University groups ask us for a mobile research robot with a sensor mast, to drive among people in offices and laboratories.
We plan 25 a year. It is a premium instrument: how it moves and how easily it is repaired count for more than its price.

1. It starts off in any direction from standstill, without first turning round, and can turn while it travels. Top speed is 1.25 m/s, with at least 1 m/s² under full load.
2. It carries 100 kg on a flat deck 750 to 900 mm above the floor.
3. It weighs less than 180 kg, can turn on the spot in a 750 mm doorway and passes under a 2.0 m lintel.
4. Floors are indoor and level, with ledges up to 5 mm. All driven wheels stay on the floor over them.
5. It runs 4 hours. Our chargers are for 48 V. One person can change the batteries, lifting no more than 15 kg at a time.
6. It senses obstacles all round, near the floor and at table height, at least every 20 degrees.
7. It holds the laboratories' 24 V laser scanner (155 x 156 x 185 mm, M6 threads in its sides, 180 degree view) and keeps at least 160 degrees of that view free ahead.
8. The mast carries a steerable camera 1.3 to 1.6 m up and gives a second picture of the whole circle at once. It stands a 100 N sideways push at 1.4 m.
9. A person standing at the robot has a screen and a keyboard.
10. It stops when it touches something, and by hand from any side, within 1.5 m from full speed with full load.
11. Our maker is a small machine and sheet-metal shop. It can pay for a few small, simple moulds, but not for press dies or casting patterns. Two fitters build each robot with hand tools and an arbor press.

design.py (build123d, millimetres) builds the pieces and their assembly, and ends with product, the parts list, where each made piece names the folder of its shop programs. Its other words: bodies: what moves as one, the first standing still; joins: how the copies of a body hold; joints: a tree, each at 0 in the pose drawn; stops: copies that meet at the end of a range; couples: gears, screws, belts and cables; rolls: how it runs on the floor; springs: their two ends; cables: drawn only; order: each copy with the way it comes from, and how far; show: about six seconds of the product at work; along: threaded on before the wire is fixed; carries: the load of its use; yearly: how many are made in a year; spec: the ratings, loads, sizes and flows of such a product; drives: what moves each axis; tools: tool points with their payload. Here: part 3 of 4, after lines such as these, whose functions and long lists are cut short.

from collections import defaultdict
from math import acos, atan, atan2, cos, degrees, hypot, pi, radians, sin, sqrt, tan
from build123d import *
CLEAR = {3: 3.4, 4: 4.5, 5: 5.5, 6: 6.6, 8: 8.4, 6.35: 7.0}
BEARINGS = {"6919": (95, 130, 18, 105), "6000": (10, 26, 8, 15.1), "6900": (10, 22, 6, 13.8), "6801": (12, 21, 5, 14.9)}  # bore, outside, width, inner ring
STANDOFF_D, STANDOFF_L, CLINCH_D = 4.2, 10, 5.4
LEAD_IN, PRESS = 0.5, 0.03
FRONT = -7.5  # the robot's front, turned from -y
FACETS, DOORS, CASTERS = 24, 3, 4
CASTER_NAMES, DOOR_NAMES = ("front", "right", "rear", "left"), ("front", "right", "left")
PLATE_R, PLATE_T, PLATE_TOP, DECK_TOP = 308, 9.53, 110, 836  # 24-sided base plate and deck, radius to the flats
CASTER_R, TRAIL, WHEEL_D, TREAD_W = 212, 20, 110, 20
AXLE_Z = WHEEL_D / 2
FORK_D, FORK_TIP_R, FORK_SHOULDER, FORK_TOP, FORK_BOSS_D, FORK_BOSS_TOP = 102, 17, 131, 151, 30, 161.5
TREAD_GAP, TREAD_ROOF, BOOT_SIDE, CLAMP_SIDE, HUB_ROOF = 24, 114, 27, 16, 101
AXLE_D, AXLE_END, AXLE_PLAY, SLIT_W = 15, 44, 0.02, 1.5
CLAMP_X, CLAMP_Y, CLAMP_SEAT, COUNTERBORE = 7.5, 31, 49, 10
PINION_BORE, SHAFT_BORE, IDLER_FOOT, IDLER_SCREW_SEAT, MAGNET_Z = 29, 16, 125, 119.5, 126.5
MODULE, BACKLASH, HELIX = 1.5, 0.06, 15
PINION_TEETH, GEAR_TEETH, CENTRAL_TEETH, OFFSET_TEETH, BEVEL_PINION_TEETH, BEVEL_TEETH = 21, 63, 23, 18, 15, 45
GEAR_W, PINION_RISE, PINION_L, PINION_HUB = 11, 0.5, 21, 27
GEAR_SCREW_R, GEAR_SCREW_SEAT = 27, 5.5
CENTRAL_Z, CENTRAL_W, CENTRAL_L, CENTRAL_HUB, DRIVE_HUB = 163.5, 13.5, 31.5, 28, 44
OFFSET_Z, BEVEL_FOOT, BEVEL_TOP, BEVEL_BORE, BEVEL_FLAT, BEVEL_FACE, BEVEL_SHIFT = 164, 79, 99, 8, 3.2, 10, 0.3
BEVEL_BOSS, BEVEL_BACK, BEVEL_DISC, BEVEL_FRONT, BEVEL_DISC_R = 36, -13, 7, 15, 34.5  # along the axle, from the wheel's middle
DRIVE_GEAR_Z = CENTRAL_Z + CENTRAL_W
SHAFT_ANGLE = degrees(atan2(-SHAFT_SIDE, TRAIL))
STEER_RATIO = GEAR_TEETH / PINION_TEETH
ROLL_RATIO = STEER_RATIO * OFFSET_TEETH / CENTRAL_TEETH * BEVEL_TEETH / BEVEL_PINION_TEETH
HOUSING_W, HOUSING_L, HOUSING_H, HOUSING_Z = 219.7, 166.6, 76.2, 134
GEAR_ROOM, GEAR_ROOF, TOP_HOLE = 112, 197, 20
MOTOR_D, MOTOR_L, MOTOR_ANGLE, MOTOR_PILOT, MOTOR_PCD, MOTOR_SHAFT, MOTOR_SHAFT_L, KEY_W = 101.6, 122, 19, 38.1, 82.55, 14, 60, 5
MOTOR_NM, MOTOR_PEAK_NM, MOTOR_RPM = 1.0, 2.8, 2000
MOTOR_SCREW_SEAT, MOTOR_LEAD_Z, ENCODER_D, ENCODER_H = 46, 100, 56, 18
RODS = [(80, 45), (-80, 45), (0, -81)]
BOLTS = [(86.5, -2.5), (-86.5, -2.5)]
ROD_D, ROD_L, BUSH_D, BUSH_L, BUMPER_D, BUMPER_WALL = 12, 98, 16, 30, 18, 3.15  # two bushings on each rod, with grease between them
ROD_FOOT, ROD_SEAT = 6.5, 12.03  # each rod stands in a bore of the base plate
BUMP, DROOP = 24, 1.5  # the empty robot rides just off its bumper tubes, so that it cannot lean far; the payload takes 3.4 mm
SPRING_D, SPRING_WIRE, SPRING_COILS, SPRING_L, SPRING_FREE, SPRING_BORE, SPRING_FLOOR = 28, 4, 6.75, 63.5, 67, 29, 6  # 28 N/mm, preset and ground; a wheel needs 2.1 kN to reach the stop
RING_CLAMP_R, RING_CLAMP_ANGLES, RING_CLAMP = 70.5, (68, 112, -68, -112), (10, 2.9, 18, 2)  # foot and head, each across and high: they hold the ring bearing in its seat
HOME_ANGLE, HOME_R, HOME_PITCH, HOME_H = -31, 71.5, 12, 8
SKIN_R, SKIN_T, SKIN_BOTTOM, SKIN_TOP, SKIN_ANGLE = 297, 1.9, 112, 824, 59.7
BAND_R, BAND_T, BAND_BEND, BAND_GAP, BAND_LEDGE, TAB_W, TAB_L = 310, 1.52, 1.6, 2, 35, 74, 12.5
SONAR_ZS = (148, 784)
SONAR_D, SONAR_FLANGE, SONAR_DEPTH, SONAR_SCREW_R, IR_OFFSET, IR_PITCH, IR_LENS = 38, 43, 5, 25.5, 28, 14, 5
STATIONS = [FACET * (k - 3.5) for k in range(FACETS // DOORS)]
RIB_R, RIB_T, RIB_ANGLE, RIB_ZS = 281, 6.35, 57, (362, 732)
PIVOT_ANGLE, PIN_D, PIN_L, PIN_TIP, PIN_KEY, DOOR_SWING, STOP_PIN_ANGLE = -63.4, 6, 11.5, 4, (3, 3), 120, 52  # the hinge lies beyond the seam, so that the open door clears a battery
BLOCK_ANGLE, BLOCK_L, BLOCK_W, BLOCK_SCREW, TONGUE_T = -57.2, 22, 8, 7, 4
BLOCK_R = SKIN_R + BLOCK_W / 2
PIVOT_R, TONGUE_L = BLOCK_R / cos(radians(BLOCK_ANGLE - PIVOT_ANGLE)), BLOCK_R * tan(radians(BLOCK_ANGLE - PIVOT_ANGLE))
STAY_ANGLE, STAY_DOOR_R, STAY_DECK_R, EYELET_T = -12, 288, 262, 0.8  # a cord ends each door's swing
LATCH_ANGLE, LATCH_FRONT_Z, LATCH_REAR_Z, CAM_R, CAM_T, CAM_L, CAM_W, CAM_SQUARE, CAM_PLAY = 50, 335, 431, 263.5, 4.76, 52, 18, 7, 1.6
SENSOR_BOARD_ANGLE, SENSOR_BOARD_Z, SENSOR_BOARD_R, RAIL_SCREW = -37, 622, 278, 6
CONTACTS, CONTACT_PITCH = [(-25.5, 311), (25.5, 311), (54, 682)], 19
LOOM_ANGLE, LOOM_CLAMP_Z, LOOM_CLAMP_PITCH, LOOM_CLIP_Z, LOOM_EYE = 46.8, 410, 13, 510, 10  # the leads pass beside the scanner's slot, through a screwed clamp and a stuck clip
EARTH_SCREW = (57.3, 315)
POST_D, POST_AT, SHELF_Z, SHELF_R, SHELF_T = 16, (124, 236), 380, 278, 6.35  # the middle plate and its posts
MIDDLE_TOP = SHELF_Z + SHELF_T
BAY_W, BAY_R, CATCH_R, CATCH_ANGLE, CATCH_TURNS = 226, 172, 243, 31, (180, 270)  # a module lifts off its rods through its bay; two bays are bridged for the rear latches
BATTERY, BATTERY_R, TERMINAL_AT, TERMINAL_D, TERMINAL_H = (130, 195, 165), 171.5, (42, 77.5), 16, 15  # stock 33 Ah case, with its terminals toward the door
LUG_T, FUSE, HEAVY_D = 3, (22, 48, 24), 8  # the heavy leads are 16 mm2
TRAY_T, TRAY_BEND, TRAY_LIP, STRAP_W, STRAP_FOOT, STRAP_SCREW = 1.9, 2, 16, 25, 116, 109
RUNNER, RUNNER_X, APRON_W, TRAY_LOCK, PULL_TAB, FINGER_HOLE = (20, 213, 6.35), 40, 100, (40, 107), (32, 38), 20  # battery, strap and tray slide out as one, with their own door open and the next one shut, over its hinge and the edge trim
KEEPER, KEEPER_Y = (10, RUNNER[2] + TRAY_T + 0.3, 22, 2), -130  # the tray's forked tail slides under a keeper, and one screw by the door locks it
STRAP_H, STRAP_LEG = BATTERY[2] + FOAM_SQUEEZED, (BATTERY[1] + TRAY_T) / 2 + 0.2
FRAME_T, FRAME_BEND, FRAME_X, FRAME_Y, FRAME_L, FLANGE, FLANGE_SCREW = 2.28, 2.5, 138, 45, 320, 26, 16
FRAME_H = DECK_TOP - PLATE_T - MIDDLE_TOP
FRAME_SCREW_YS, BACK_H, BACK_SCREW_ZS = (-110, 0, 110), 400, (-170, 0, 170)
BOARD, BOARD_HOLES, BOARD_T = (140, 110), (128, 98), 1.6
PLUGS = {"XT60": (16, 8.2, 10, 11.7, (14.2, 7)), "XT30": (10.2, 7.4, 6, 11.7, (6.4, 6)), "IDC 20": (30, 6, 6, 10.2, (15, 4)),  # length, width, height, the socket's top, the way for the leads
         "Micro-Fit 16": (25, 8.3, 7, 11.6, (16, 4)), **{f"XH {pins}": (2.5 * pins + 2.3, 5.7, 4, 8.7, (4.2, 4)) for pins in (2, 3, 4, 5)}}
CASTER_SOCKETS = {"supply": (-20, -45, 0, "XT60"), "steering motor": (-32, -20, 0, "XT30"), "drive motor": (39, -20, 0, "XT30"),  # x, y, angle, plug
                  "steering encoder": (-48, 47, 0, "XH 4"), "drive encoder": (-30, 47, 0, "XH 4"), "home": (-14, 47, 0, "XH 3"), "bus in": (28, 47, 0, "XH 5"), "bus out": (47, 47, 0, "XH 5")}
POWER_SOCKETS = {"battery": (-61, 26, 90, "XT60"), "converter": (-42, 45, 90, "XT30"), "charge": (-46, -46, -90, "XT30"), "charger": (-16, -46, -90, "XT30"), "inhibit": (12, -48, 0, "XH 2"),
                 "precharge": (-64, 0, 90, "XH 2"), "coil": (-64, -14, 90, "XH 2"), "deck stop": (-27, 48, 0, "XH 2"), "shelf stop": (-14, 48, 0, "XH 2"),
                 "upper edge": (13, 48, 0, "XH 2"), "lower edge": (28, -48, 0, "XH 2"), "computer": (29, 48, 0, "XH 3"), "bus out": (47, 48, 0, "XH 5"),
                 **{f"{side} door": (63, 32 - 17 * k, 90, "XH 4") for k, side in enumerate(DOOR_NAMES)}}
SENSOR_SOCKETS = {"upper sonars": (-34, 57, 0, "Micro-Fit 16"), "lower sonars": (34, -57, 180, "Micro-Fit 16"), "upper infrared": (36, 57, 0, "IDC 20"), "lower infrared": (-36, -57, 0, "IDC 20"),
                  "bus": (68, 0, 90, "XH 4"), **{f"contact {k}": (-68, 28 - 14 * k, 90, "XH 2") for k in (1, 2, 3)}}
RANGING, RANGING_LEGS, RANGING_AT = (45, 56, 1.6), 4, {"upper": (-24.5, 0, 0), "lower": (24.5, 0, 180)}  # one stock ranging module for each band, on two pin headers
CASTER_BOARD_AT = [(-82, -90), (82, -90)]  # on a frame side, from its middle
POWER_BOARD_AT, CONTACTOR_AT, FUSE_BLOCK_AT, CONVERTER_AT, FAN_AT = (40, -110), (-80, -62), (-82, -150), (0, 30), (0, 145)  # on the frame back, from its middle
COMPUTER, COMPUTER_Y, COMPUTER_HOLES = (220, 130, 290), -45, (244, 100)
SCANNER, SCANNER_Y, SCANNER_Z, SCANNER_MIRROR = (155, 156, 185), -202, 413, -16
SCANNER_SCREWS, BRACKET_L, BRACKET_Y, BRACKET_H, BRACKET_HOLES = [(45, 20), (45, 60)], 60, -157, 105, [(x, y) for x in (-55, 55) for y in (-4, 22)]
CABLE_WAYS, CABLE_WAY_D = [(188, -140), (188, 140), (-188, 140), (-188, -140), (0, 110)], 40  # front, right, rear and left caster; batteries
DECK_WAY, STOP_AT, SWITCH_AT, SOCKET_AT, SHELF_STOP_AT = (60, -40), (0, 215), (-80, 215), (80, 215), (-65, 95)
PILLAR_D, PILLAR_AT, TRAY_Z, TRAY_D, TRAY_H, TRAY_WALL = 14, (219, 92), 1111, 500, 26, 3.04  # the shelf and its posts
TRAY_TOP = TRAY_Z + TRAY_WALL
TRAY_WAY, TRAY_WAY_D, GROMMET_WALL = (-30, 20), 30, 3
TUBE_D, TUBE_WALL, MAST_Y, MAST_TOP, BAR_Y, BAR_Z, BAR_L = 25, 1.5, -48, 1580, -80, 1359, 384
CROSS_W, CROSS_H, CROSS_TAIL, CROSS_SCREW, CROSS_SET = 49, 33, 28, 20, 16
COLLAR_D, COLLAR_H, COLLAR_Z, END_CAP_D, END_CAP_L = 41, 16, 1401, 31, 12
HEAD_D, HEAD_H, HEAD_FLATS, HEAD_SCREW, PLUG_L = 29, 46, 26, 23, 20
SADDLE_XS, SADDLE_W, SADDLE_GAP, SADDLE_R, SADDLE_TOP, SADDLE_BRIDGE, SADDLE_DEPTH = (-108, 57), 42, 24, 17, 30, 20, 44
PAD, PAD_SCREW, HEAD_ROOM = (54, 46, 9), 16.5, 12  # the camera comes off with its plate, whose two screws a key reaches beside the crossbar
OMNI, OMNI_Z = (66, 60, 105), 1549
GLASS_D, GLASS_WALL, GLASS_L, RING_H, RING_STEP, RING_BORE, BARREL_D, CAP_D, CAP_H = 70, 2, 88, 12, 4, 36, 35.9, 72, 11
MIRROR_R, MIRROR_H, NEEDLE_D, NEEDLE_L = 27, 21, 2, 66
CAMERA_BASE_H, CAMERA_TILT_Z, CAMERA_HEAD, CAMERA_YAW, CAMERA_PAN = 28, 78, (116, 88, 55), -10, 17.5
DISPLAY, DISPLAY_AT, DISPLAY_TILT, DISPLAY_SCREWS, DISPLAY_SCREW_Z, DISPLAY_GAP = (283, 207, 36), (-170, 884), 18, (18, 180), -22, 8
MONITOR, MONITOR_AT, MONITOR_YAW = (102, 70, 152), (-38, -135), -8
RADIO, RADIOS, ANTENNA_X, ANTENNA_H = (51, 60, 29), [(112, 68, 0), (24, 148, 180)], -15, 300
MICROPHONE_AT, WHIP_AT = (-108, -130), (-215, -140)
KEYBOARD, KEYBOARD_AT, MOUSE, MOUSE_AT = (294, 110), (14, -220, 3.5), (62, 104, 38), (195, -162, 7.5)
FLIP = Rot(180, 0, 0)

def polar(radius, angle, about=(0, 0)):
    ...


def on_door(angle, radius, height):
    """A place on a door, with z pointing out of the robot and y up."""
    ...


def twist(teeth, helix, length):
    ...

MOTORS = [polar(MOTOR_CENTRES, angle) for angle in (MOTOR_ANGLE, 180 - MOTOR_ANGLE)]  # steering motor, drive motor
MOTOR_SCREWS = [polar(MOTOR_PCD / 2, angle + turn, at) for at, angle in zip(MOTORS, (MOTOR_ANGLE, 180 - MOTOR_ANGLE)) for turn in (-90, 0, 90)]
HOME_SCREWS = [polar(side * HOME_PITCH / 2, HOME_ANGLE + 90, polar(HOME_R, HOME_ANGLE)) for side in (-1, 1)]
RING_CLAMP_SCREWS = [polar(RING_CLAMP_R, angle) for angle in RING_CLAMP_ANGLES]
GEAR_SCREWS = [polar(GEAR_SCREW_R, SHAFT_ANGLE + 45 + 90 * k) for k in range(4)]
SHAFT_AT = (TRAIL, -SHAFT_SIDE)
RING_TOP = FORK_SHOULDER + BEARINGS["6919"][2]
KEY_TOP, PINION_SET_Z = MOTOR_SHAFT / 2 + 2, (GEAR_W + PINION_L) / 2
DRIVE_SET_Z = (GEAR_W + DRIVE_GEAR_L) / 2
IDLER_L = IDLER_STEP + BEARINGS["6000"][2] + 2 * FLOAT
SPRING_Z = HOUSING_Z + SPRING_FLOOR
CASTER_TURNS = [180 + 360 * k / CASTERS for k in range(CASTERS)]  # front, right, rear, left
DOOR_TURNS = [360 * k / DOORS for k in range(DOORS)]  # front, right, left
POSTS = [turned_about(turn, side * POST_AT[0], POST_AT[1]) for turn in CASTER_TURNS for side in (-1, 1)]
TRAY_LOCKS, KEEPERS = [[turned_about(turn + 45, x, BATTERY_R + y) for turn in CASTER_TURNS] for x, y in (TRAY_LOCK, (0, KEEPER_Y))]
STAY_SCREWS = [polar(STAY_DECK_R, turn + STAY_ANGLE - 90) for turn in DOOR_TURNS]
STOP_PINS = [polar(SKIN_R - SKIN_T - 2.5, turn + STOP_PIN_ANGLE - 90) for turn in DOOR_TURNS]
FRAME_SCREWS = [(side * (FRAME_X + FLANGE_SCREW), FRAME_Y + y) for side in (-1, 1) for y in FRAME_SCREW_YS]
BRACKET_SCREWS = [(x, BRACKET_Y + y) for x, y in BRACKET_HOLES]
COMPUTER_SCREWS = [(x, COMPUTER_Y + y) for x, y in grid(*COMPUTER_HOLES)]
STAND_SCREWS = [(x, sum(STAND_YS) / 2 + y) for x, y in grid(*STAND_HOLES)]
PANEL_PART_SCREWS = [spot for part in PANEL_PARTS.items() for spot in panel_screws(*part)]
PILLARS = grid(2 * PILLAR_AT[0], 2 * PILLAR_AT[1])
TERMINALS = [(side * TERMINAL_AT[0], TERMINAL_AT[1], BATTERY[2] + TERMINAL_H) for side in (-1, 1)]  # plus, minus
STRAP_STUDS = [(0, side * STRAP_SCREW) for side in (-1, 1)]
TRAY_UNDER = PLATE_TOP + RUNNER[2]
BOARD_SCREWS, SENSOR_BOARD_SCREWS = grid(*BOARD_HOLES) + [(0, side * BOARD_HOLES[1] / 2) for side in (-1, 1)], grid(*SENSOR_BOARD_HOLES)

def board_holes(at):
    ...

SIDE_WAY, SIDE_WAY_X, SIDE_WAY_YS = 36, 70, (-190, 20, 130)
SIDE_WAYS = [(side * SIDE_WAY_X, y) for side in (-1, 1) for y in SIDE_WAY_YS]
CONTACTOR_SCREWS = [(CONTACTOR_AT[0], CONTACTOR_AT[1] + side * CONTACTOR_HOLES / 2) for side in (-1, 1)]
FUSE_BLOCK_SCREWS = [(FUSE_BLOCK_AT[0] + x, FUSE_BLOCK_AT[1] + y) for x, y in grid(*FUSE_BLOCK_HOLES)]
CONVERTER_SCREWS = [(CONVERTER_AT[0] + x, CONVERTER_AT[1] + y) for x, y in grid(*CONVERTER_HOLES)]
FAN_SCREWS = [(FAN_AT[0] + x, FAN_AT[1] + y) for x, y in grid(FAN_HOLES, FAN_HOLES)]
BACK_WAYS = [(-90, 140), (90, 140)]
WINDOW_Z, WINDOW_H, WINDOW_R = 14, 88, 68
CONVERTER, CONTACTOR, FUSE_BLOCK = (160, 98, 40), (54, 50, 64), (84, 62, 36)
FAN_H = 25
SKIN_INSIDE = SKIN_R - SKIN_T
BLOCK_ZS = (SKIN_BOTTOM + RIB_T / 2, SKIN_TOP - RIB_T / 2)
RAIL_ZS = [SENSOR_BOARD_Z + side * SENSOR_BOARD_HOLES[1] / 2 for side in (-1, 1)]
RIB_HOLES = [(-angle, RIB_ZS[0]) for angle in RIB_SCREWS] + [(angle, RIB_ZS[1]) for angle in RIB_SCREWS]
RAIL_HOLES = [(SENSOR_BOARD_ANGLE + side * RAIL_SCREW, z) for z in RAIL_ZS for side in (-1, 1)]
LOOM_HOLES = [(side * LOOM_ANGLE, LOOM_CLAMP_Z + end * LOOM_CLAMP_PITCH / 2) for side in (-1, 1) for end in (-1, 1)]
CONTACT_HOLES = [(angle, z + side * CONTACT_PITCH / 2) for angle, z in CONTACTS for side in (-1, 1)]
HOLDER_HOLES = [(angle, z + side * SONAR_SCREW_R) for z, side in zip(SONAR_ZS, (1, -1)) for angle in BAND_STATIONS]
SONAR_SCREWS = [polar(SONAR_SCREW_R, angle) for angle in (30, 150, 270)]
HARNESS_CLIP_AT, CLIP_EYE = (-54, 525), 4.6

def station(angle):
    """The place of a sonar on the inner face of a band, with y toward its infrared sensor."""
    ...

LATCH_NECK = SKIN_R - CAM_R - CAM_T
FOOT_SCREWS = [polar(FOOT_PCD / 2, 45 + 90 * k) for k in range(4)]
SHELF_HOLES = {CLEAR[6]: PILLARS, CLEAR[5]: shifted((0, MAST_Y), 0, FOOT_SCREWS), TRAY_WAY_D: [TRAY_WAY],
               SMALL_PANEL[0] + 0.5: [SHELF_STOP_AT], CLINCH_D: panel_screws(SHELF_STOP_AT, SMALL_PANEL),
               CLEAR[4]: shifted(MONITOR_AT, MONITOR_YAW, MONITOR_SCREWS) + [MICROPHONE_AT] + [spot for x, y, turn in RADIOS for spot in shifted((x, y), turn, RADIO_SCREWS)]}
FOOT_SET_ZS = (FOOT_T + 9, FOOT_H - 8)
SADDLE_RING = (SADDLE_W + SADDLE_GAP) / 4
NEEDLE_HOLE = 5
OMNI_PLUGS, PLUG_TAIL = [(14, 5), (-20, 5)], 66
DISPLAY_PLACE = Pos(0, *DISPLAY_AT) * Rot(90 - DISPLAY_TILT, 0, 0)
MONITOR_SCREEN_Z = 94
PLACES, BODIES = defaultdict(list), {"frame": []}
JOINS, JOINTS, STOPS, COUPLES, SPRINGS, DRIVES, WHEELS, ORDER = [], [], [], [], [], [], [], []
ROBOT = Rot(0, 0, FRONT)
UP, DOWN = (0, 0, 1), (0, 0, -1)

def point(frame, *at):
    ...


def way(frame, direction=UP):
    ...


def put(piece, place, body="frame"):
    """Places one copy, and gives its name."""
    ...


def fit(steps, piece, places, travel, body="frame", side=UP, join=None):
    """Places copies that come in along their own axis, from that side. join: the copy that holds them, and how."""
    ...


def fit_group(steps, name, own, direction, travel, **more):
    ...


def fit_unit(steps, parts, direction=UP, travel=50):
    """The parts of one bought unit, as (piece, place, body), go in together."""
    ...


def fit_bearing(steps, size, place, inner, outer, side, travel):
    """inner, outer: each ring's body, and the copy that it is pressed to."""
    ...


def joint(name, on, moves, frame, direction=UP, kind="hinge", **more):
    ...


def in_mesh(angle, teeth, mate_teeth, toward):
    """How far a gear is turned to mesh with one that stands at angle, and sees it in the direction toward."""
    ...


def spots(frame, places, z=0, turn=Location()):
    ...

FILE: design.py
def lay_out_caster(side, turn):
    """One module, standing on its rods. All four wheels trail toward +x."""
    module = ROBOT * Rot(0, 0, turn) * Pos(0, CASTER_R)
    heading = Pos(module.position)
    housing, fork, wheel, shaft, central = [f"{side} {part}" for part in ("module", "fork", "wheel", "driveshaft", "central gears")]
    axle = heading * Pos(TRAIL, 0, AXLE_Z) * Rot(90, 0, 0)
    spun = axle * Rot(0, 0, 90)
    shaft_turn = 90 + 180 / BEVEL_PINION_TEETH
    upright = heading * Pos(*SHAFT_AT) * Rot(0, 0, shaft_turn)
    central_turn = in_mesh(shaft_turn, OFFSET_TEETH, CENTRAL_TEETH, SHAFT_ANGLE + 180) - twist(CENTRAL_TEETH, HELIX, OFFSET_Z - CENTRAL_Z)

    fork_steps = []
    the_fork = fit(fork_steps, "Fork", heading, 50, fork)
    fit(fork_steps, "Homing magnet", heading * Pos(0, FORK_D / 2 - 3, MAGNET_Z) * Rot(-90, 0, 0), 10, fork, join=(the_fork, "glue"))
    ring = fit_bearing(fork_steps, "6919", heading * Pos(0, 0, FORK_SHOULDER), (fork, the_fork), (housing, None), UP, 40)
    fit(fork_steps, "Retaining ring", heading * Pos(0, 0, RING_TOP), 30, fork)
    lower = fit_bearing(fork_steps, "6900", upright * Pos(0, 0, HUB_ROOF), (shaft, None), (fork, None), DOWN, 80)
    fit(fork_steps, "Shaft spacer", upright * Pos(0, 0, HUB_ROOF + BEARINGS["6900"][2]), 60, shaft)
    upper = fit_bearing(fork_steps, "6900", upright * Pos(0, 0, FORK_TOP - BEARINGS["6900"][2]), (shaft, None), (fork, the_fork), UP, 20)
    steering_gear = fit(fork_steps, "Steering gear", heading * Pos(0, 0, FORK_TOP), 20, fork)
    fit(fork_steps, "Cap screw M5x16, thread lock", spots(heading, GEAR_SCREWS, FORK_TOP + GEAR_SCREW_SEAT), 25, fork)
    fit(fork_steps, "Idler shaft", heading * Pos(0, 0, IDLER_FOOT), 45, fork)
    fit(fork_steps, "Cap screw M5x16, thread lock", heading * Pos(0, 0, IDLER_SCREW_SEAT) * FLIP, 100, fork)
    driveshaft = fit(fork_steps, "Driveshaft", upright * Pos(0, 0, OFFSET_Z), 130, shaft)
    JOINS.extend([rings[0], driveshaft, "press"] for rings in (lower, upper))
    fit(fork_steps, "Pinion spacer", upright * Pos(0, 0, BEVEL_TOP), 70, shaft, DOWN)
    bevel_pinion = fit(fork_steps, "Bevel pinion", upright * Pos(0, 0, AXLE_Z) * FLIP, 70, shaft)
    fit(fork_steps, "Pinion washer", upright * Pos(0, 0, BEVEL_FOOT) * FLIP, 50, shaft)
    fit(fork_steps, "Pinion screw, thread lock", upright * Pos(0, 0, BEVEL_FOOT - 1) * FLIP, 60, shaft)
    fit(fork_steps, "Idler bushing", heading * Pos(0, 0, FORK_BOSS_TOP), 50, fork)

    steps = []
    central_gear = fit(steps, "Central gear", heading * Pos(0, 0, CENTRAL_Z) * Rot(0, 0, central_turn), 30, central)
    drive_gear = fit(steps, "Drive gear", heading * Pos(0, 0, DRIVE_GEAR_Z), 25, central, join=(central_gear, "press"))
    fit(steps, "Set screw M4x8, thread lock", heading * Pos((CENTRAL_HUB + PRESS) / 2 + 8, 0, DRIVE_GEAR_Z + DRIVE_SET_Z) * Rot(0, 90, 0), 40, central)
    width = BEARINGS["6801"][2]
    fit_bearing(steps, "6801", heading * Pos(0, 0, CENTRAL_Z), (fork, None), (central, central_gear), DOWN, 15)
    fit(steps, "Idler spacer", heading * Pos(0, 0, CENTRAL_Z + width), 35, fork)
    fit_bearing(steps, "6801", heading * Pos(0, 0, CENTRAL_Z + CENTRAL_L - width), (fork, None), (central, central_gear), UP, 15)
    fit_group(fork_steps, central, steps, UP, 50, lead=360 / twist(CENTRAL_TEETH, HELIX, 1), at=point(heading, 0, 0, CENTRAL_Z))
    fit(fork_steps, "Idler bushing", heading * Pos(0, 0, CENTRAL_Z + CENTRAL_L), 20, fork)

    steps = []
    bevel_gear = fit(steps, "Bevel gear", spun, 30, wheel)
    hub, tread = fit(steps, "Wheel hub", spun, 30, wheel, DOWN), put("Wheel tread", spun, wheel)
    steps.append({"put": [tread], "in_place": "poured"})  # it is injected round the hub in a mould
    JOINS.extend([[hub, bevel_gear, "overmould"], [tread, hub, "overmould"]])
    for z, end in ((BEVEL_BACK, DOWN), (BEVEL_FRONT - BEARINGS["6000"][2], UP)):
        fit_bearing(steps, "6000", axle * Pos(0, 0, z), (fork, None), (wheel, bevel_gear), end, 15)
    fit(steps, "Grease boot", axle, 25, fork)
    fit_group(fork_steps, wheel, steps, DOWN, 80)
    the_axle = fit(fork_steps, "Axle", axle, 100, fork)
    sleeve = fit(fork_steps, "Split sleeve", axle * Pos(0, 0, -AXLE_END), 45, fork, DOWN, (the_fork, "clamp"))
    JOINS.append([sleeve, the_axle, "clamp"])
    fit(fork_steps, "Cap screw M5x16, thread lock", heading * Pos(CLAMP_X, CLAMP_Y, CLAMP_SEAT) * FLIP, 30, fork)

    module_steps, under = [], module * Pos(0, 0, HOUSING_Z)
    the_housing = fit(module_steps, "Main housing", under, 50, housing)
    fit(module_steps, "Guide bushing", spots(under, RODS), 50, housing, DOWN, (the_housing, "press"))
    fit(module_steps, "Guide bushing", spots(under, RODS, HOUSING_H - BUSH_L), 50, housing, UP, (the_housing, "press"))
    fit_bearing(module_steps, "6000", heading * Pos(0, 0, GEAR_ROOF), (fork, None), (housing, the_housing), DOWN, 80)
    fit_group(module_steps, fork, fork_steps, DOWN, 90)
    fit(module_steps, "Pinion washer", heading * Pos(0, 0, IDLER_FOOT + IDLER_L), 15, fork)
    fit(module_steps, "Pinion screw, thread lock", heading * Pos(0, 0, IDLER_FOOT + IDLER_L + 1), 20, fork)
    JOINS.append([ring[1], the_housing, "press"])
    clamps = spots(module, RING_CLAMP_SCREWS, FORK_SHOULDER - RING_CLAMP[3], FLIP)
    fit(module_steps, "Bearing clamp", clamps, 15, housing)
    fit(module_steps, "Clamp screw, thread lock", clamps, 25, housing)
    fit(module_steps, "Homing sensor", under * Rot(0, 0, HOME_ANGLE) * Pos(HOME_R, 0), 100, housing, (1, 0, 0))
    fit(module_steps, "Button screw M3x16", spots(under, HOME_SCREWS, -HOME_H, FLIP), 25, housing)
    for piece in ("Suspension spring", "Spring buffer"):
        springs = fit(module_steps, piece, spots(module, BOLTS, SPRING_Z), 80)
        SPRINGS.extend({"copy": spring, "from": ["frame", point(module, *at, SPRING_Z + SPRING_L)], "to": [housing, point(module, *at, SPRING_Z)]} for spring, at in zip(springs, BOLTS))
    bolts = fit(module_steps, "Spring bolt", spots(module, BOLTS, PLATE_TOP), 130)
    motors = []
    for job, at, angle, z in zip(("steering", "drive"), MOTORS, (MOTOR_ANGLE, 180 - MOTOR_ANGLE), (FORK_TOP, DRIVE_GEAR_Z)):
        steps, rotor_body = [], f"{side} {job} rotor"
        case = module * Pos(*at, HOUSING_Z + HOUSING_H) * Rot(0, 0, angle if job == "steering" else angle - 180)
        rotor = Pos(case.position) * Rot(0, 0, in_mesh(0, GEAR_TEETH, PINION_TEETH, FRONT + turn + angle))
        unit = fit_unit(steps, [("Motor stator", case, housing), ("Motor rotor", rotor, rotor_body), ("Motor encoder", case * Pos(0, 0, MOTOR_L), housing)])
        seat = rotor * Pos(0, 0, z + PINION_RISE - HOUSING_Z - HOUSING_H)
        pinion = fit(steps, "Motor pinion", seat, 60, rotor_body, DOWN)
        fit(steps, "Set screw M4x4, thread lock", seat * Pos(KEY_TOP + 4, 0, PINION_SET_Z) * Rot(0, 90, 0), 15, rotor_body)
        fit_group(module_steps, f"{side} {job} motor", steps, UP, 70)
        motors.append((unit[:2], pinion, rotor))
    fit(module_steps, "Cap screw M5x40, thread lock", spots(under, MOTOR_SCREWS, MOTOR_SCREW_SEAT, FLIP), 100, housing)

    rods = fit(ORDER, "Guide rod", spots(module, RODS, PLATE_TOP - ROD_FOOT), 20)
    fit(ORDER, "Rod screw, thread lock", spots(module, RODS, PLATE_TOP - PLATE_T, FLIP), 25)
    bumpers = fit(ORDER, "Bumper tube", spots(module, RODS, PLATE_TOP), 110)
    JOINS.extend([bumper, rod, "press"] for bumper, rod in zip(bumpers, rods))
    fit_group(ORDER, housing, module_steps, UP, 360)
    fit(ORDER, "Lock nut M8", spots(module, BOLTS, PLATE_TOP - PLATE_T, FLIP), 20)

    joint(f"{side} suspension", "frame", housing, under, kind="slide", range=[-DROOP, BUMP])
    joint(f"{side} steering", housing, fork, heading * Pos(0, 0, FORK_SHOULDER + 9))
    joint(f"{side} rolling", fork, wheel, axle, DOWN)
    joint(shaft, fork, shaft, upright * Pos(0, 0, FORK_SHOULDER))
    joint(central, fork, central, heading * Pos(0, 0, DRIVE_GEAR_Z))
    for job, (_, _, rotor) in zip(("steering", "drive"), motors):
        joint(f"{side} {job} rotor", housing, f"{side} {job} rotor", rotor)
    STOPS.extend([{"joint": f"{side} suspension", "at": -DROOP, "between": [the_housing, bumpers[0]]}, {"joint": f"{side} suspension", "at": BUMP, "between": [the_housing, bolts[0]]}])
    COUPLES.extend([
        {"follows": f"{side} steering rotor", "drive": f"{side} steering", "ratio": -STEER_RATIO, "between": [motors[0][1], steering_gear]},
        {"follows": shaft, "drive": f"{side} rolling", "ratio": -BEVEL_TEETH / BEVEL_PINION_TEETH, "between": [bevel_pinion, bevel_gear]},
        {"follows": central, "drive": shaft, "ratio": -OFFSET_TEETH / CENTRAL_TEETH, "between": [central_gear, driveshaft]},
        {"follows": f"{side} drive rotor", "drive": central, "ratio": -STEER_RATIO, "between": [motors[1][1], drive_gear]}])
    for name, (unit, _, _), ratio, speed, more in ((f"{side} steering", motors[0], 0.97 * STEER_RATIO, 1430, {}), (f"{side} rolling", motors[1], 0.9 * ROLL_RATIO, 1302, {"with": f"{side} steering"})):
        DRIVES.append({"joint": name, "by": unit, "rated": round(MOTOR_NM * ratio, 1), "peak": round(MOTOR_PEAK_NM * ratio, 1), "speed": speed, **more})
    WHEELS.append([f"{side} rolling", tread])


def fit_plugs(steps, board, sockets, body="frame"):
    for kind, (_, _, _, top, _) in PLUGS.items():
        fit(steps, f"Plug {kind}", [board * Pos(x, y, top) * Rot(0, 0, angle) for x, y, angle, plug in sockets.values() if plug == kind], 20, body)


def fit_board(steps, piece, sockets, panel, at, sheet):
    fit(steps, "Standoff M3x10", spots(panel, board_holes(at)), 15, side=DOWN, join=(sheet, "press"))
    fit(steps, piece, panel * Pos(*at, STANDOFF_L), 20)
    fit(steps, "Button screw M3x8", spots(panel, board_holes(at), STANDOFF_L + BOARD_T), 15)
    fit_plugs(steps, panel * Pos(*at, STANDOFF_L), sockets)


FRAME_Z = MIDDLE_TOP + FRAME_H / 2
SIDES = [ROBOT * Pos(0, FRAME_Y) * on_door(angle, FRAME_X, FRAME_Z) for angle in (90, -90)]  # right, left
BACK = ROBOT * Pos(0, FRAME_Y - FLANGE_SCREW) * on_door(180, 0, FRAME_Z)

BATTERIES = [ROBOT * Rot(0, 0, turn + 45) * Pos(0, BATTERY_R, TRAY_UNDER) for turn in CASTER_TURNS]
PLUS_BATTERY = 1  # the series ends at this one's plus, and at the next one's minus


def lay_out_frame():
    fit(ORDER, "Tray runner", spots_on(BATTERIES, [(-RUNNER_X, 0), (RUNNER_X, 0)], -RUNNER[2]), 250, join=(BASE_PLATE, "glue"))
    keepers = spots(ROBOT, KEEPERS, PLATE_TOP + KEEPER[1] + KEEPER[3])
    fit(ORDER, "Tray keeper", keepers, 20)
    fit(ORDER, "Keeper screw, thread lock", keepers, 25)
    fit(ORDER, "Frame post", spots(ROBOT, POSTS, PLATE_TOP), 260)
    fit(ORDER, "Button screw M6x20", spots(ROBOT, POSTS, PLATE_TOP - PLATE_T, FLIP), 25)
    for k, place in enumerate(BATTERIES):
        steps, own = [], []
        tray = fit(steps, "Battery tray", place, 20)
        fit(steps, "Clinch stud M4x10", spots(place, STRAP_STUDS), 15, side=DOWN, join=(tray, "press"))
        fit(steps, "Battery", place * Pos(0, 0, TRAY_T), 50)
        strap = fit(own, "Battery strap", place * Pos(0, 0, TRAY_T), 20)
        fit(own, "Battery pad", place * Pos(0, 0, TRAY_T + STRAP_H), 180, side=DOWN, join=(strap, "glue"))
        fit_group(steps, f"battery strap {k + 1}", own, UP, 200)
        fit(steps, "Lock nut M4", spots(place, STRAP_STUDS, 2 * TRAY_T), 15)
        fit_group(ORDER, f"battery {k + 1}", steps, way(place, (0, 1, 0)), 300)
    fit(ORDER, "Button screw M4x20", spots_on(BATTERIES, [TRAY_LOCK], TRAY_T), 25)
    poles = [(f"Battery-{k + 1}", place * Pos(x, y, TRAY_T + z)) for k, place in enumerate(BATTERIES) for x, y, z in TERMINALS]
    fit(ORDER, "Battery fuse", poles.pop(2 * PLUS_BATTERY)[1], 20)
    terminals = [place for _, place in poles]
    fit(ORDER, "Terminal lug", terminals, 10)
    fit(ORDER, "Button screw M6x12", [place * Pos(0, 0, LUG_T) for place in terminals], 20)
    for battery, place in poles:
        fit(ORDER, "Terminal boot", place, 30, join=(battery, "press"))

    bay = []
    plate = fit(bay, "Middle plate", ROBOT * Pos(0, 0, SHELF_Z), 20)
    fit(bay, "Plate grommet", spots(ROBOT, CABLE_WAYS, MIDDLE_TOP), 15, join=(plate, "snap"))
    fit(bay, "Scanner bracket", ROBOT * Pos(0, BRACKET_Y, MIDDLE_TOP), 20)
    fit(bay, "Button screw M5x10", spots(ROBOT, BRACKET_SCREWS, MIDDLE_TOP + FRAME_T), 20)
    scanner = ROBOT * Pos(0, SCANNER_Y, SCANNER_Z)
    fit_unit(bay, [("Laser scanner", scanner), ("Scanner window", scanner * Pos(0, SCANNER_MIRROR + 6, WINDOW_Z))], UP, 100)
    fit(bay, "Button screw M6x12", [scanner * Pos(side * (SCANNER[0] / 2 + 0.1 + FRAME_T), y, z) * Rot(0, 90 * side, 0) for side in (-1, 1) for y, z in SCANNER_SCREWS], 20)
    fit(bay, "Computer", ROBOT * Pos(0, COMPUTER_Y, MIDDLE_TOP), 250)
    fit(bay, "Button screw M5x10", spots(ROBOT, COMPUTER_SCREWS, MIDDLE_TOP + 2), 20)

    steps = []
    back = fit(steps, "Frame back", BACK, 20)
    fit(steps, "Clinch nut M4", spots(BACK, CONTACTOR_SCREWS + FUSE_BLOCK_SCREWS + CONVERTER_SCREWS + FAN_SCREWS, 0, FLIP), 10, join=(back, "press"))
    fit(steps, "Clinch nut M4", [BACK * Pos(side * (FRAME_X - FRAME_T), y, FLANGE_SCREW) * Rot(0, -90 * side, 0) for side in (-1, 1) for y in BACK_SCREW_ZS], 10, join=(back, "press"))
    fit(steps, "Frame grommet", spots(BACK, BACK_WAYS, FRAME_T), 10, join=(back, "snap"))
    fit_board(steps, "Power board", POWER_SOCKETS, BACK, POWER_BOARD_AT, back)
    for piece, at in (("Contactor", CONTACTOR_AT), ("Fuse block", FUSE_BLOCK_AT), ("Converter", CONVERTER_AT), ("Fan", FAN_AT)):
        fit(steps, piece, BACK * Pos(*at, FRAME_T), 60)
    fit(steps, "Button screw M4x10", spots(BACK, CONTACTOR_SCREWS + FUSE_BLOCK_SCREWS + CONVERTER_SCREWS, FRAME_T + 2), 15)
    fit(steps, "Button screw M4x30", spots(BACK, FAN_SCREWS, FRAME_T + FAN_H), 35)
    for k, side in enumerate(SIDES):
        own = []
        sheet = fit(own, "Frame side", side, 20)
        fit(own, "Clinch nut M4", [side * Pos(x, end * (FRAME_H / 2 - FRAME_T), FLANGE_SCREW) * Rot(90 * end, 0, 0) for end in (-1, 1) for x in FRAME_SCREW_YS], 10, join=(sheet, "press"))
        fit(own, "Frame grommet", spots(side, SIDE_WAYS, FRAME_T), 10, join=(sheet, "snap"))
        for at in CASTER_BOARD_AT:
            fit_board(own, "Caster board", CASTER_SOCKETS, side, at, sheet)
        fit_group(steps, f"frame side {k + 1}", own, way(side), 30)
        fit(steps, "Button screw M4x10", spots(side, [(0, y) for y in BACK_SCREW_ZS], FRAME_T), 15)
    fit_group(bay, "card frame", steps, UP, 320)
    fit(bay, "Button screw M4x12", spots(ROBOT, FRAME_SCREWS, SHELF_Z, FLIP), 20)
    fit_group(ORDER, "electronics bay", bay, UP, 30)
    fit(ORDER, "Catch bar", [ROBOT * Rot(0, 0, turn) * Pos(0, 0, MIDDLE_TOP) for turn in CATCH_TURNS], 20)
    for turn in CASTER_TURNS:
        bridged = (turn + 180) % 360 in CATCH_TURNS
        fit(ORDER, "Button screw M6x20", spots(ROBOT * Rot(0, 0, turn), [(side * POST_AT[0], POST_AT[1]) for side in (-1, 1)], MIDDLE_TOP + SHELF_T * bridged), 25)


def fit_stay_ends(steps, places, body="frame"):
    fit(steps, "Stay eyelet", places, 10, body)
    fit(steps, "Button screw M4x10", [place * Pos(0, 0, EYELET_T) for place in places], 15, body)


def fit_stop_button(steps, place):
    fit_unit(steps, [("Stop button", place), ("Stop button mushroom", place * Pos(0, 0, 13))], UP, 60)


def lay_out_deck():
    steps, deck = [], ROBOT * Pos(0, 0, DECK_TOP)
    the_deck = fit(steps, "Deck", deck * Pos(0, 0, -PLATE_T), 20)
    fit(steps, "Door stop pin", spots(deck, STOP_PINS, -PLATE_T - 8), 20, side=DOWN, join=(the_deck, "press"))
    fit_stay_ends(steps, spots(deck, STAY_SCREWS, -PLATE_T, FLIP))
    fit(steps, "Deck grommet", deck * Pos(*DECK_WAY), 20, join=(the_deck, "snap"))
    fit(steps, "Shelf post", spots(deck, PILLARS), 20)
    fit(steps, "Whip antenna", deck * Pos(*WHIP_AT), 20)
    fit(steps, "Button screw M6x20", spots(deck, PILLARS + [WHIP_AT], -PLATE_T, FLIP), 25)
    fit_stop_button(steps, deck * Pos(*STOP_AT))
    fit(steps, "Main switch", deck * Pos(*SWITCH_AT), 60)
    fit(steps, "Charging socket", deck * Pos(*SOCKET_AT), 60)
    fit(steps, "Button screw M4x10", spots(deck, PANEL_PART_SCREWS, 3), 15)
    fit(steps, "Display stand", deck, 20)
    fit(steps, "Button screw M5x10", spots(deck, STAND_SCREWS, FRAME_T), 20)
    display = ROBOT * DISPLAY_PLACE
    fit_unit(steps, [("Display", display), ("Display screen", display * Pos(0, DISPLAY[1] / 2, -8))], way(display), 60)
    pivots = [display * Pos(side * DISPLAY[0] / 2, y, DISPLAY_SCREW_Z) * Rot(0, 90 * side, 0) for side in (-1, 1) for y in DISPLAY_SCREWS]
    steps.append({"put": [put("Display spacer", place) for place in pivots], "from": way(display), "travel": 40})
    fit(steps, "Button screw M4x20", [place * Pos(0, 0, DISPLAY_GAP + FRAME_T) for place in pivots], 25)
    fit_group(ORDER, "deck", steps, UP, 60)
    fit(ORDER, "Button screw M4x16", spots(deck, FRAME_SCREWS), 20)
    return the_deck


SENSOR_BOARD_PLACE = on_door(SENSOR_BOARD_ANGLE, SENSOR_BOARD_R, SENSOR_BOARD_Z) * Rot(0, 180, 0)


def lay_out_door(side, turn):
    door, name, steps = ROBOT * Rot(0, 0, turn), f"{side} door", []
    skin = fit(steps, f"{side.capitalize()} door skin", door, 20, name)
    fit(steps, "Door rib", [door * Pos(0, 0, RIB_ZS[0]) * Rot(0, 180, 0), door * Pos(0, 0, RIB_ZS[1])], 170, name, (0, 1, 0))
    rails = door * Rot(0, 0, SENSOR_BOARD_ANGLE)
    fit(steps, "Board rail", [rails * Pos(0, 0, z) for z in RAIL_ZS], 40, name, (0, 1, 0))
    fit(steps, "Contact sensor", [door * on_door(angle, SKIN_INSIDE - 0.04, z) for angle, z in CONTACTS], 20, name, DOWN)
    fit(steps, "Loom clamp", [door * on_door(end * LOOM_ANGLE, SKIN_INSIDE - 0.03, LOOM_CLAMP_Z) for end in (-1, 1)], 20, name, DOWN)
    fit(steps, "Skin screw, thread lock", [door * on_door(angle, SKIN_R, z) for angle, z in RIB_HOLES + RAIL_HOLES + CONTACT_HOLES + LOOM_HOLES + [EARTH_SCREW]], 12, name)
    fit(steps, "Lock nut M3", door * on_door(EARTH_SCREW[0], SKIN_INSIDE - 0.02, EARTH_SCREW[1]) * FLIP, 12, name)
    fit(steps, "Loom clip", [door * on_door(end * LOOM_ANGLE, SKIN_INSIDE - 0.11, LOOM_CLIP_Z) for end in (-1, 1)], 20, name, DOWN, (skin, "glue"))
    fit_stay_ends(steps, [door * Pos(*polar(STAY_DOOR_R, STAY_ANGLE - 90), RIB_ZS[1] + RIB_T / 2)], name)
    fit(steps, "Harness clip", door * on_door(HARNESS_CLIP_AT[0], SKIN_INSIDE - 0.07, HARNESS_CLIP_AT[1]), 15, name, DOWN, (skin, "glue"))
    board = door * SENSOR_BOARD_PLACE
    own = []
    the_board = fit(own, "Sensor board", board, 30, name)
    fit(own, "Ranging module", [board * Pos(*at, BOARD_T) * Rot(0, 0, angle) for *at, angle in RANGING_AT.values()], 20, name, join=(the_board, "solder"))
    fit_group(steps, f"{side} sensor board", own, way(board), 30)
    fit(steps, "Button screw M3x8", spots(board, SENSOR_BOARD_SCREWS, BOARD_T), 12, name)
    fit_plugs(steps, board, SENSOR_SOCKETS, name)
    hinge = door * Rot(0, 0, BLOCK_ANGLE)
    for z, end in ((SKIN_BOTTOM, 1), (SKIN_TOP, -1)):
        fit(steps, "Pivot block", hinge * Pos(0, -BLOCK_R, z) * Rot(90 - 90 * end, 0, 0), 20, name, (0, -end, 0))
    fit(steps, "Skin screw, thread lock", [hinge * Pos(x, 0.16 - SKIN_INSIDE, z) * Rot(-90, 0, 0) for z in BLOCK_ZS for x in (-BLOCK_SCREW, BLOCK_SCREW)], 12, name)
    for ring, band in (("lower", door * Pos(0, 0, SONAR_ZS[0])), ("upper", door * Pos(0, 0, SONAR_ZS[1]) * Rot(0, 180, 0))):
        own, stations = [], [band * station(angle) for angle in STATIONS]
        fit(own, "Sonar band", band, 20, name)
        fit(own, "Sonar", stations, 20, name, DOWN)
        fit(own, "Infrared sensor", spots_on(stations, [(0, IR_OFFSET)]), 15, name, DOWN)
        fit(own, "Sensor holder", stations, 20, name, DOWN)
        fit(own, "Tapping screw", spots_on(stations, SONAR_SCREWS, BAND_T), 10, name)
        fit_group(steps, f"{side} {ring} band", own, way(door, (0, -1, 0)), 180)
    fit(steps, "Tapping screw", [door * on_door(angle, SKIN_INSIDE - 0.01, z) * FLIP for angle, z in HOLDER_HOLES], 10, name)

    hand = 1 if side == "front" else -1  # the front cam points up into the middle plate, the rear ones down
    latch = door * on_door(LATCH_ANGLE, SKIN_R, LATCH_FRONT_Z if side == "front" else LATCH_REAR_Z) * Rot(0, 0, 90 - 90 * hand)
    pivot = door * Rot(0, 0, PIVOT_ANGLE) * Pos(0, -PIVOT_R)
    unit = fit_unit(steps, [("Latch body", latch, name), ("Latch spindle", latch, f"{side} latch")], way(latch), 45)
    fit(steps, "Latch nut", latch * Pos(0, 0, -SKIN_T - 0.14) * FLIP, 40, name)
    cam = put("Latch cam", latch * Pos(0, 0, -LATCH_NECK - CAM_T), f"{side} latch")
    ORDER.append({"put": [cam], "path": [way(latch, (0, -16, 0)), way(latch, (0, 0, 60))]})
    ORDER.extend([{"group": name, "steps": steps}, {"put": ["@" + name], "path": [way(latch, (0, 0, CAM_T)), way(door, (0, -200, 0))]}])
    fit(ORDER, "Pivot screw, thread lock", [pivot * Pos(0, 0, SKIN_BOTTOM - PIN_L), pivot * Pos(0, 0, DECK_TOP) * FLIP], 25, side=DOWN)
    fit(ORDER, "Button screw M5x10", latch * Pos(0, 0, -LATCH_NECK - CAM_T) * FLIP, 12, f"{side} latch")
    if side == DOOR_NAMES[-1]:  # the front door stands open meanwhile
        ORDER[-1]["aside"] = {copy: way(ROBOT, (0, -200, 0)) for copy in BODIES["front door"] + BODIES["front latch"]}
    joint(name, "frame", name, pivot * Pos(0, 0, SKIN_BOTTOM), DOWN, range=[0, DOOR_SWING], after={f"{side} latch": 90}, holds_by="hand")
    joint(f"{side} latch", name, f"{side} latch", latch, (0, 0, hand), range=[0, 90], holds_by=unit)


def spots_on(frames, places, z=0):
    return [spot for frame in frames for spot in spots(frame, places, z)]


SHELF = ROBOT * Pos(0, 0, TRAY_TOP)
MONITOR_PLACE = SHELF * Pos(*MONITOR_AT) * Rot(0, 0, MONITOR_YAW)
CAMERA = ROBOT * Pos(SADDLE_XS[0], BAR_Y, BAR_Z + SADDLE_TOP + PAD[2]) * Rot(0, 0, CAMERA_YAW)


def lay_out_superstructure():
    steps, mast = [], ROBOT * Pos(0, MAST_Y)
    shelf = fit(steps, "Shelf", SHELF * Pos(0, 0, -TRAY_WALL), 20)
    fit(steps, "Shelf grommet", SHELF * Pos(*TRAY_WAY), 10, join=(shelf, "snap"))
    fit(steps, "Clinch nut M4", spots(SHELF, SHELF_HOLES[CLINCH_D], -TRAY_WALL, FLIP), 10, join=(shelf, "press"))
    fit_stop_button(steps, SHELF * Pos(*SHELF_STOP_AT))
    fit(steps, "Button screw M4x10", spots(SHELF, SHELF_HOLES[CLINCH_D], 3), 15)
    foot = mast * Pos(0, 0, TRAY_TOP)
    fit(steps, "Mast foot", foot, 30)
    fit(steps, "Button screw M5x10", spots(foot, FOOT_SCREWS, -TRAY_WALL, FLIP), 15)
    the_mast = fit(steps, "Mast", foot, 50)
    fit(steps, "Set screw M5x6", [foot * Pos(0, TUBE_D / 2 + 6, z) * Rot(-90, 0, 0) for z in FOOT_SET_ZS], 15)
    fit_unit(steps, [("Monitor", MONITOR_PLACE), ("Monitor screen", MONITOR_PLACE * on_door(0, MONITOR[1] / 2 - 4, MONITOR_SCREEN_Z))], UP, 40)
    fit(steps, "Microphone", SHELF * Pos(*MICROPHONE_AT), 40)
    for x, y, turn in RADIOS:
        radio = SHELF * Pos(x, y) * Rot(0, 0, turn)
        plug = [("Radio plug", radio * Pos(0, 12, RADIO[2] + 11))] * (turn > 0)  # on the rear radio
        box, sleeve, rod, *plugs = fit_unit(steps, [("Radio box", radio), ("Antenna sleeve", radio * Pos(ANTENNA_X, 0, RADIO[2] + 18)), ("Rod antenna", radio * Pos(ANTENNA_X, 0, RADIO[2] + 47)), *plug], UP, 40)
        JOINS.extend([[sleeve, box, "press"], [rod, sleeve, "press"], *[[name, box, "press"] for name in plugs]])  # the aerial comes on a bayonet plug
    fit(steps, "Button screw M4x10", spots(SHELF, SHELF_HOLES[CLEAR[4]], -TRAY_WALL, FLIP), 15)
    fit_group(ORDER, "shelf", steps, UP, 30)
    fit(ORDER, "Button screw M6x12", spots(SHELF, PILLARS), 20)

    steps, cross, bar = [], mast * Pos(0, 0, BAR_Z), ROBOT * Pos(0, BAR_Y, BAR_Z)
    fit(steps, "Cross clamp", cross, 20, join=(the_mast, "clamp"))
    crossbar = fit(steps, "Crossbar", bar * Rot(0, 90, 0) * Pos(0, 0, -BAR_L / 2), BAR_L)
    fit(steps, "Set screw M4x4, thread lock", spots(bar, [(-CROSS_SET, 0), (CROSS_SET, 0)], -TUBE_D / 2 - 4, FLIP), 10)
    for x in SADDLE_XS:
        own, saddle, end = [], bar * Pos(x, 0), 1 if x > 0 else -1
        fit(own, "Saddle plate", saddle * Pos(0, 0, SADDLE_TOP), 20)
        if x < 0:
            pan = CAMERA * Rot(0, 0, CAMERA_PAN)
            tilt = pan * Pos(0, 0, CAMERA_TILT_Z)
            base, yoke, head, _ = fit_unit(own, [("Camera base", CAMERA), ("Camera yoke", pan, "camera yoke"), ("Camera head", tilt, "camera head"),
                                                 ("Camera lens", tilt * on_door(0, CAMERA_HEAD[1] / 2 - 6, 0), "camera head")])
            fit(own, "Tripod screw", saddle * Pos(0, 0, SADDLE_TOP) * FLIP, 25)
            joint("camera pan", "frame", "camera yoke", pan * Pos(0, 0, CAMERA_BASE_H), range=[-100 - CAMERA_PAN, 100 - CAMERA_PAN])
            joint("camera tilt", "camera yoke", "camera head", tilt, (-1, 0, 0), range=[-25, 25])
            DRIVES.extend([{"joint": "camera pan", "by": [base, yoke], "rated": 0.15, "peak": 0.3, "speed": 80}, {"joint": "camera tilt", "by": [yoke, head], "rated": 0.15, "peak": 0.3, "speed": 50}])
        fit(steps, "Saddle", saddle * Rot(0, 0, 90 + 90 * end), 220, side=(-1, 0, 0))
        fit_group(steps, f"{'right' if x > 0 else 'left'} plate", own, UP, 20)
        fit(steps, "Button screw M4x16", spots(saddle, [(0, -PAD_SCREW), (0, PAD_SCREW)], SADDLE_BRIDGE, FLIP), 45)
        fit(steps, "Thumb screw M4x10", saddle * Pos(end * SADDLE_RING, 0, -TUBE_D / 2 - 10) * FLIP, 15)
        fit(steps, "Black end cap" if x > 0 else "Bright end cap", bar * Rot(0, 90 * end, 0) * Pos(0, 0, BAR_L / 2), 25, join=(crossbar, "glue"))
    fit_group(ORDER, "crossbar", steps, UP, 260)
    fit(ORDER, "Cap screw M5x25", cross * Pos(10, CROSS_SCREW) * Rot(0, 90, 0), 45)
    fit(ORDER, "Mast collar", mast * Pos(0, 0, COLLAR_Z), 200)
    fit(ORDER, "Thumb screw M4x10", mast * on_door(0, TUBE_D / 2 + 10, COLLAR_Z + COLLAR_H / 2), 15)
    fit(ORDER, "Mast head", mast * Pos(0, 0, MAST_TOP), 25, join=(the_mast, "glue"))

    steps, top = [], ROBOT * Pos(0, 0, OMNI_Z + OMNI[2])
    fit_unit(steps, [("Mirror camera", ROBOT * Pos(0, 0, OMNI_Z)), *[("Video plug" if k == 0 else "Power plug", ROBOT * Pos(*at, OMNI_Z)) for k, at in enumerate(OMNI_PLUGS)]])
    ring = fit(steps, "Mirror ring", top, 20)
    fit(steps, "Set screw M5x6", top * on_door(180, BARREL_D / 2 + 6, RING_H / 2), 25)
    tube = fit(steps, "Mirror tube", top * Pos(0, 0, RING_H), 20, join=(ring, "glue"))
    own, cap = [], top * Pos(0, 0, RING_H + GLASS_L)
    fit(own, "Mirror cap", cap, 20, join=(tube, "glue"))
    the_mirror = fit(own, "Mirror", cap * Pos(0, 0, -RING_STEP), 20, side=DOWN)
    fit(own, "Button screw M4x20", cap * Pos(0, 0, CAP_H), 25)
    fit(own, "Mirror needle", cap * Pos(0, 0, NEEDLE_HOLE - RING_STEP - MIRROR_H - NEEDLE_L), 10, side=DOWN, join=(the_mirror, "glue"))
    fit_group(steps, "mirror", own, UP, 100)
    fit_group(ORDER, "mirror camera", steps, way(ROBOT, (0, 1, 0)), 40)
    fit(ORDER, "Camera thumb screw", mast * on_door(0, HEAD_FLATS / 2, MAST_TOP + HEAD_SCREW), 40)


BASE_PLATE = fit(ORDER, "Base plate", ROBOT * Pos(0, 0, PLATE_TOP - PLATE_T), 20)
fit(ORDER, "Clinch nut M4", spots(ROBOT, TRAY_LOCKS, PLATE_TOP - PLATE_T, FLIP), 10, join=(BASE_PLATE, "press"))
for caster in zip(CASTER_NAMES, CASTER_TURNS):
    lay_out_caster(*caster)
lay_out_frame()
DECK = lay_out_deck()
for each_door in zip(DOOR_NAMES, DOOR_TURNS):
    lay_out_door(*each_door)
for plate_name, plate_top in ((BASE_PLATE, PLATE_TOP), (DECK, DECK_TOP)):
    trim_name = put("Edge trim", ROBOT * Pos(0, 0, plate_top - PLATE_T))
    ORDER.append({"put": [trim_name], "in_place": "wound"})  # a straight length is pushed on as it goes round the edge
    JOINS.append([trim_name, plate_name, "glue"])
lay_out_superstructure()
for loose, (*loose_at, loose_turn) in (("Keyboard", KEYBOARD_AT), ("Mouse", MOUSE_AT)):
    fit(ORDER, loose, ROBOT * Pos(*loose_at, DECK_TOP) * Rot(0, 0, loose_turn), 150, side=(0, -1, 0.1), join=(DECK, "rests"))


CABLES, RED, BLACK, GREY = [], "red rubber", "black rubber", "#9a9c98 plastic"


def on(frame, *corners, body="frame"):
    return [(body, (frame * Pos(*at)).position) for at in corners]


def cable(d, finish, *stretches, widest=12):
    """Runs straight between the corners, and round each in as wide a bend as there is room for, up to so many diameters."""
    bodies, corners = zip(*sum(stretches, []))
    legs = [b - a for a, b in zip(corners, corners[1:])]
    turns = [0, *[tan(radians(a.get_angle(b)) / 2) for a, b in zip(legs, legs[1:])], 0]
    room = [leg.length / max(a + b, 0.001) for leg, a, b in zip(legs, turns, turns[1:])]
    cut = [0, *[turn * min(widest * d, a, b) for turn, a, b in zip(turns[1:], room, room[1:])], 0]
    points = []
    for k, leg in enumerate(legs):
        along = leg.normalized()
        for body, at in ((bodies[k], corners[k] + along * cut[k]), (bodies[k + 1], corners[k + 1] - along * cut[k + 1])):
            if len(points) > 1 and (at - points[-1][1]).length < 2:
                points.pop()
            if not points or (at - points[-1][1]).length >= 2:
                points.append((body, at, along))
    through = [[body, [round(v, 2) for v in at], [round(v, 4) for v in along]] for body, at, along in points]
    CABLES.append({"d": d, "finish": finish, "through": through})


def leaving(board, at, rise, body="frame"):
    """From a socket, straight out through its plug."""
    x, y, _, plug = at
    _, _, height, top, _ = PLUGS[plug]
    return on(board, (x, y, BOARD_T), (x, y, top + height), (x, y, rise), body=body)


def entering(*socket_place, **more):
    return leaving(*socket_place, **more)[::-1]


POWER = BACK * Pos(*POWER_BOARD_AT, STANDOFF_L)
CASTER_BOARDS = [side * Pos(*at, STANDOFF_L) for side in SIDES for at in CASTER_BOARD_AT]
COMPUTER_TOP, TERMINALS_Z = MIDDLE_TOP + COMPUTER[2], DECK_TOP - 45
STAY_SAG_Z = 607  # leaves the cord so long that it is taut at the end of the swing
LOW_WAY_Z, MIDDLE_WAY_Z, HIGH_WAY_Z = [FRAME_Z + y for y in SIDE_WAY_YS]
FRONT_WAY_Y, REAR_WAY_Y = FRAME_Y - SIDE_WAY_X, FRAME_Y + SIDE_WAY_X


def to_computer(x, y):
    return on(ROBOT, (x, y, COMPUTER_TOP + 45), (x, y, COMPUTER_TOP))


def on_unit(at, size, x, y, rise):
    """From a terminal of a unit on the frame back, straight out."""
    return on(BACK * Pos(*at), (x, y, FRAME_T + size[2]), (x, y, rise))


def on_block(x, y, rise):
    return on_unit(FUSE_BLOCK_AT, FUSE_BLOCK, x, y, rise)


def wire_supply():
    pole = lambda k, sign: BATTERIES[k % CASTERS] * Pos(*TERMINALS[sign]) * Pos(0, 0, TRAY_T)
    lug = lambda k, sign: on(pole(k, sign), (0, -6.5, LUG_T / 2), (0, -122, LUG_T / 2))
    fused = lambda x, z: on(pole(PLUS_BATTERY, 0), (x, FUSE[0] / 2 - FUSE[1], z), (x, -122, z))
    rising = lambda x, y: on(ROBOT, (x, y, 305), (x, y, 402))
    under_deck = lambda at, x, z: on(ROBOT, (at[0] + x, at[1], z), (at[0] + x, at[1], TERMINALS_Z))
    contactor = lambda x, y, rise: on_unit(CONTACTOR_AT, CONTACTOR, x, y, rise)
    for k in range(PLUS_BATTERY + 1, PLUS_BATTERY + CASTERS):
        cable(HEAVY_D, BLACK, lug(k, 0), lug(k + 1, 1)[::-1], widest=5)
    cable(HEAVY_D, RED, fused(-5, 5), rising(9, 103), on(ROBOT, (0, 180, 440)), under_deck(SWITCH_AT, 12, 560), widest=5)
    cable(HEAVY_D, RED, under_deck(SWITCH_AT, -12, 620)[::-1], contactor(14, 8, 150)[::-1])
    cable(HEAVY_D, RED, contactor(14, -8, 105), on_block(22, 20, 105)[::-1])
    cable(HEAVY_D, RED, contactor(-14, 0, 105), on_block(-12, 20, 105)[::-1])
    cable(HEAVY_D, BLACK, lug(PLUS_BATTERY + 1, 1), rising(-9, 103), on_block(34, -4, 70)[::-1], widest=5)
    cable(6, BLACK, on_block(35, 12, 62), entering(POWER, POWER_SOCKETS["battery"], 52))
    cable(3, BLACK, on_block(8, 6, 54), entering(POWER, POWER_SOCKETS["precharge"], 36))
    cable(3, BLACK, leaving(POWER, POWER_SOCKETS["coil"], 24), on(BACK * Pos(*CONTACTOR_AT), (42, -12, 30), (CONTACTOR[0] / 2, -12, 30)))
    cable(4, RED, fused(6, 5), rising(0, 97), entering(POWER, POWER_SOCKETS["charge"], 50), widest=5)
    cable(6, BLACK, leaving(POWER, POWER_SOCKETS["charger"], 135), under_deck(SOCKET_AT, 4, 680))
    cable(2.5, BLACK, leaving(POWER, POWER_SOCKETS["inhibit"], 120), under_deck(SOCKET_AT, -4, 700))
    cable(3, BLACK, leaving(POWER, POWER_SOCKETS["deck stop"], 100), under_deck(STOP_AT, 0, 680))
    x, y = BACK_WAYS[0]
    cable(3, BLACK, leaving(POWER, POWER_SOCKETS["shelf stop"], 75), on(BACK, (x + 8, y + 6, 70), (x + 8, y + 6, -25)), on(ROBOT, (*DECK_WAY, DECK_TOP - 40), (*DECK_WAY, DECK_TOP + 90)),
          on(SHELF * Pos(*SHELF_STOP_AT), (0, 0, -110), (0, 0, -45)))
    low, high = PLATE_TOP + 0.8, DECK_TOP - PLATE_T - 0.8  # the bumper edges' flat leads pass the doors' gaps
    cable(1.5, BLACK, on(ROBOT, (106, 287, low), (106, 222, low), (75, 178, low), (20, 122, low), (-3, 114, low), (-3, 114, 402)), entering(POWER, POWER_SOCKETS["lower edge"], 60), widest=6)
    cable(1.5, BLACK, on(ROBOT, (-106, 287, high), (-106, 255, high), (-115, 235, 700)), entering(POWER, POWER_SOCKETS["upper edge"], 90))
    converter, edge = BACK * Pos(*CONVERTER_AT, FRAME_T), CONVERTER[1] / 2
    cable(6, BLACK, leaving(POWER, POWER_SOCKETS["converter"], 62), on(converter, (17, -25, 70), (17, -25, CONVERTER[2])))
    cable(2.5, BLACK, on(converter, (-55, edge, 12), (-55, 85, 12)), on(BACK * Pos(*FAN_AT, FRAME_T), (-40, -25, 12)))
    for side, d, onward in ((1, 6, to_computer(-90, -25)), (-1, 4, on(ROBOT, (40, SCANNER_Y + 50, 720), (40, SCANNER_Y + 50, SCANNER_Z + SCANNER[2] + 25)))):
        x, y = side * BACK_WAYS[1][0], BACK_WAYS[1][1]
        cable(d, BLACK, on(converter, (70 * side, edge, 30), (70 * side, edge + 25, 30)), on(BACK, (x, y, 32), (x, y, -40)), onward)
    cable(4, GREY, on(ROBOT, (-40, SCANNER_Y + 50, SCANNER_Z + SCANNER[2] + 25), (-40, SCANNER_Y + 50, COMPUTER_TOP + 45)), to_computer(-40, -95))


def wire_bus():
    bus_out, bus_in = CASTER_SOCKETS["bus out"], CASTER_SOCKETS["bus in"]
    front, right, rear, left = CASTER_BOARDS
    x, y = BACK_WAYS[1]
    cable(4, GREY, to_computer(-100, -40)[::-1], on(BACK, (x + 9, y + 6, -40), (x + 9, y + 6, 70)), entering(POWER, POWER_SOCKETS["computer"], 60))
    cable(4, GREY, leaving(POWER, POWER_SOCKETS["bus out"], 72), on(ROBOT, (-60, REAR_WAY_Y, MIDDLE_WAY_Z), (185, REAR_WAY_Y, MIDDLE_WAY_Z)), entering(right, bus_out, 35))
    cable(4, GREY, leaving(right, bus_in, 32), on(right, (0, 80, 32), (-100, 80, 32)), entering(front, bus_out, 32))
    cable(4, GREY, leaving(front, bus_in, 32), on(ROBOT, (182, FRONT_WAY_Y, HIGH_WAY_Z + 8), (-182, FRONT_WAY_Y, HIGH_WAY_Z + 8)), entering(left, bus_out, 32))
    cable(4, GREY, leaving(left, bus_in, 32), on(left, (0, 80, 32), (-100, 80, 32)), entering(rear, bus_out, 32))
    cable(4, BLACK, leaving(rear, bus_in, 15))  # the bus's 120 ohm terminator, sleeved in its plug
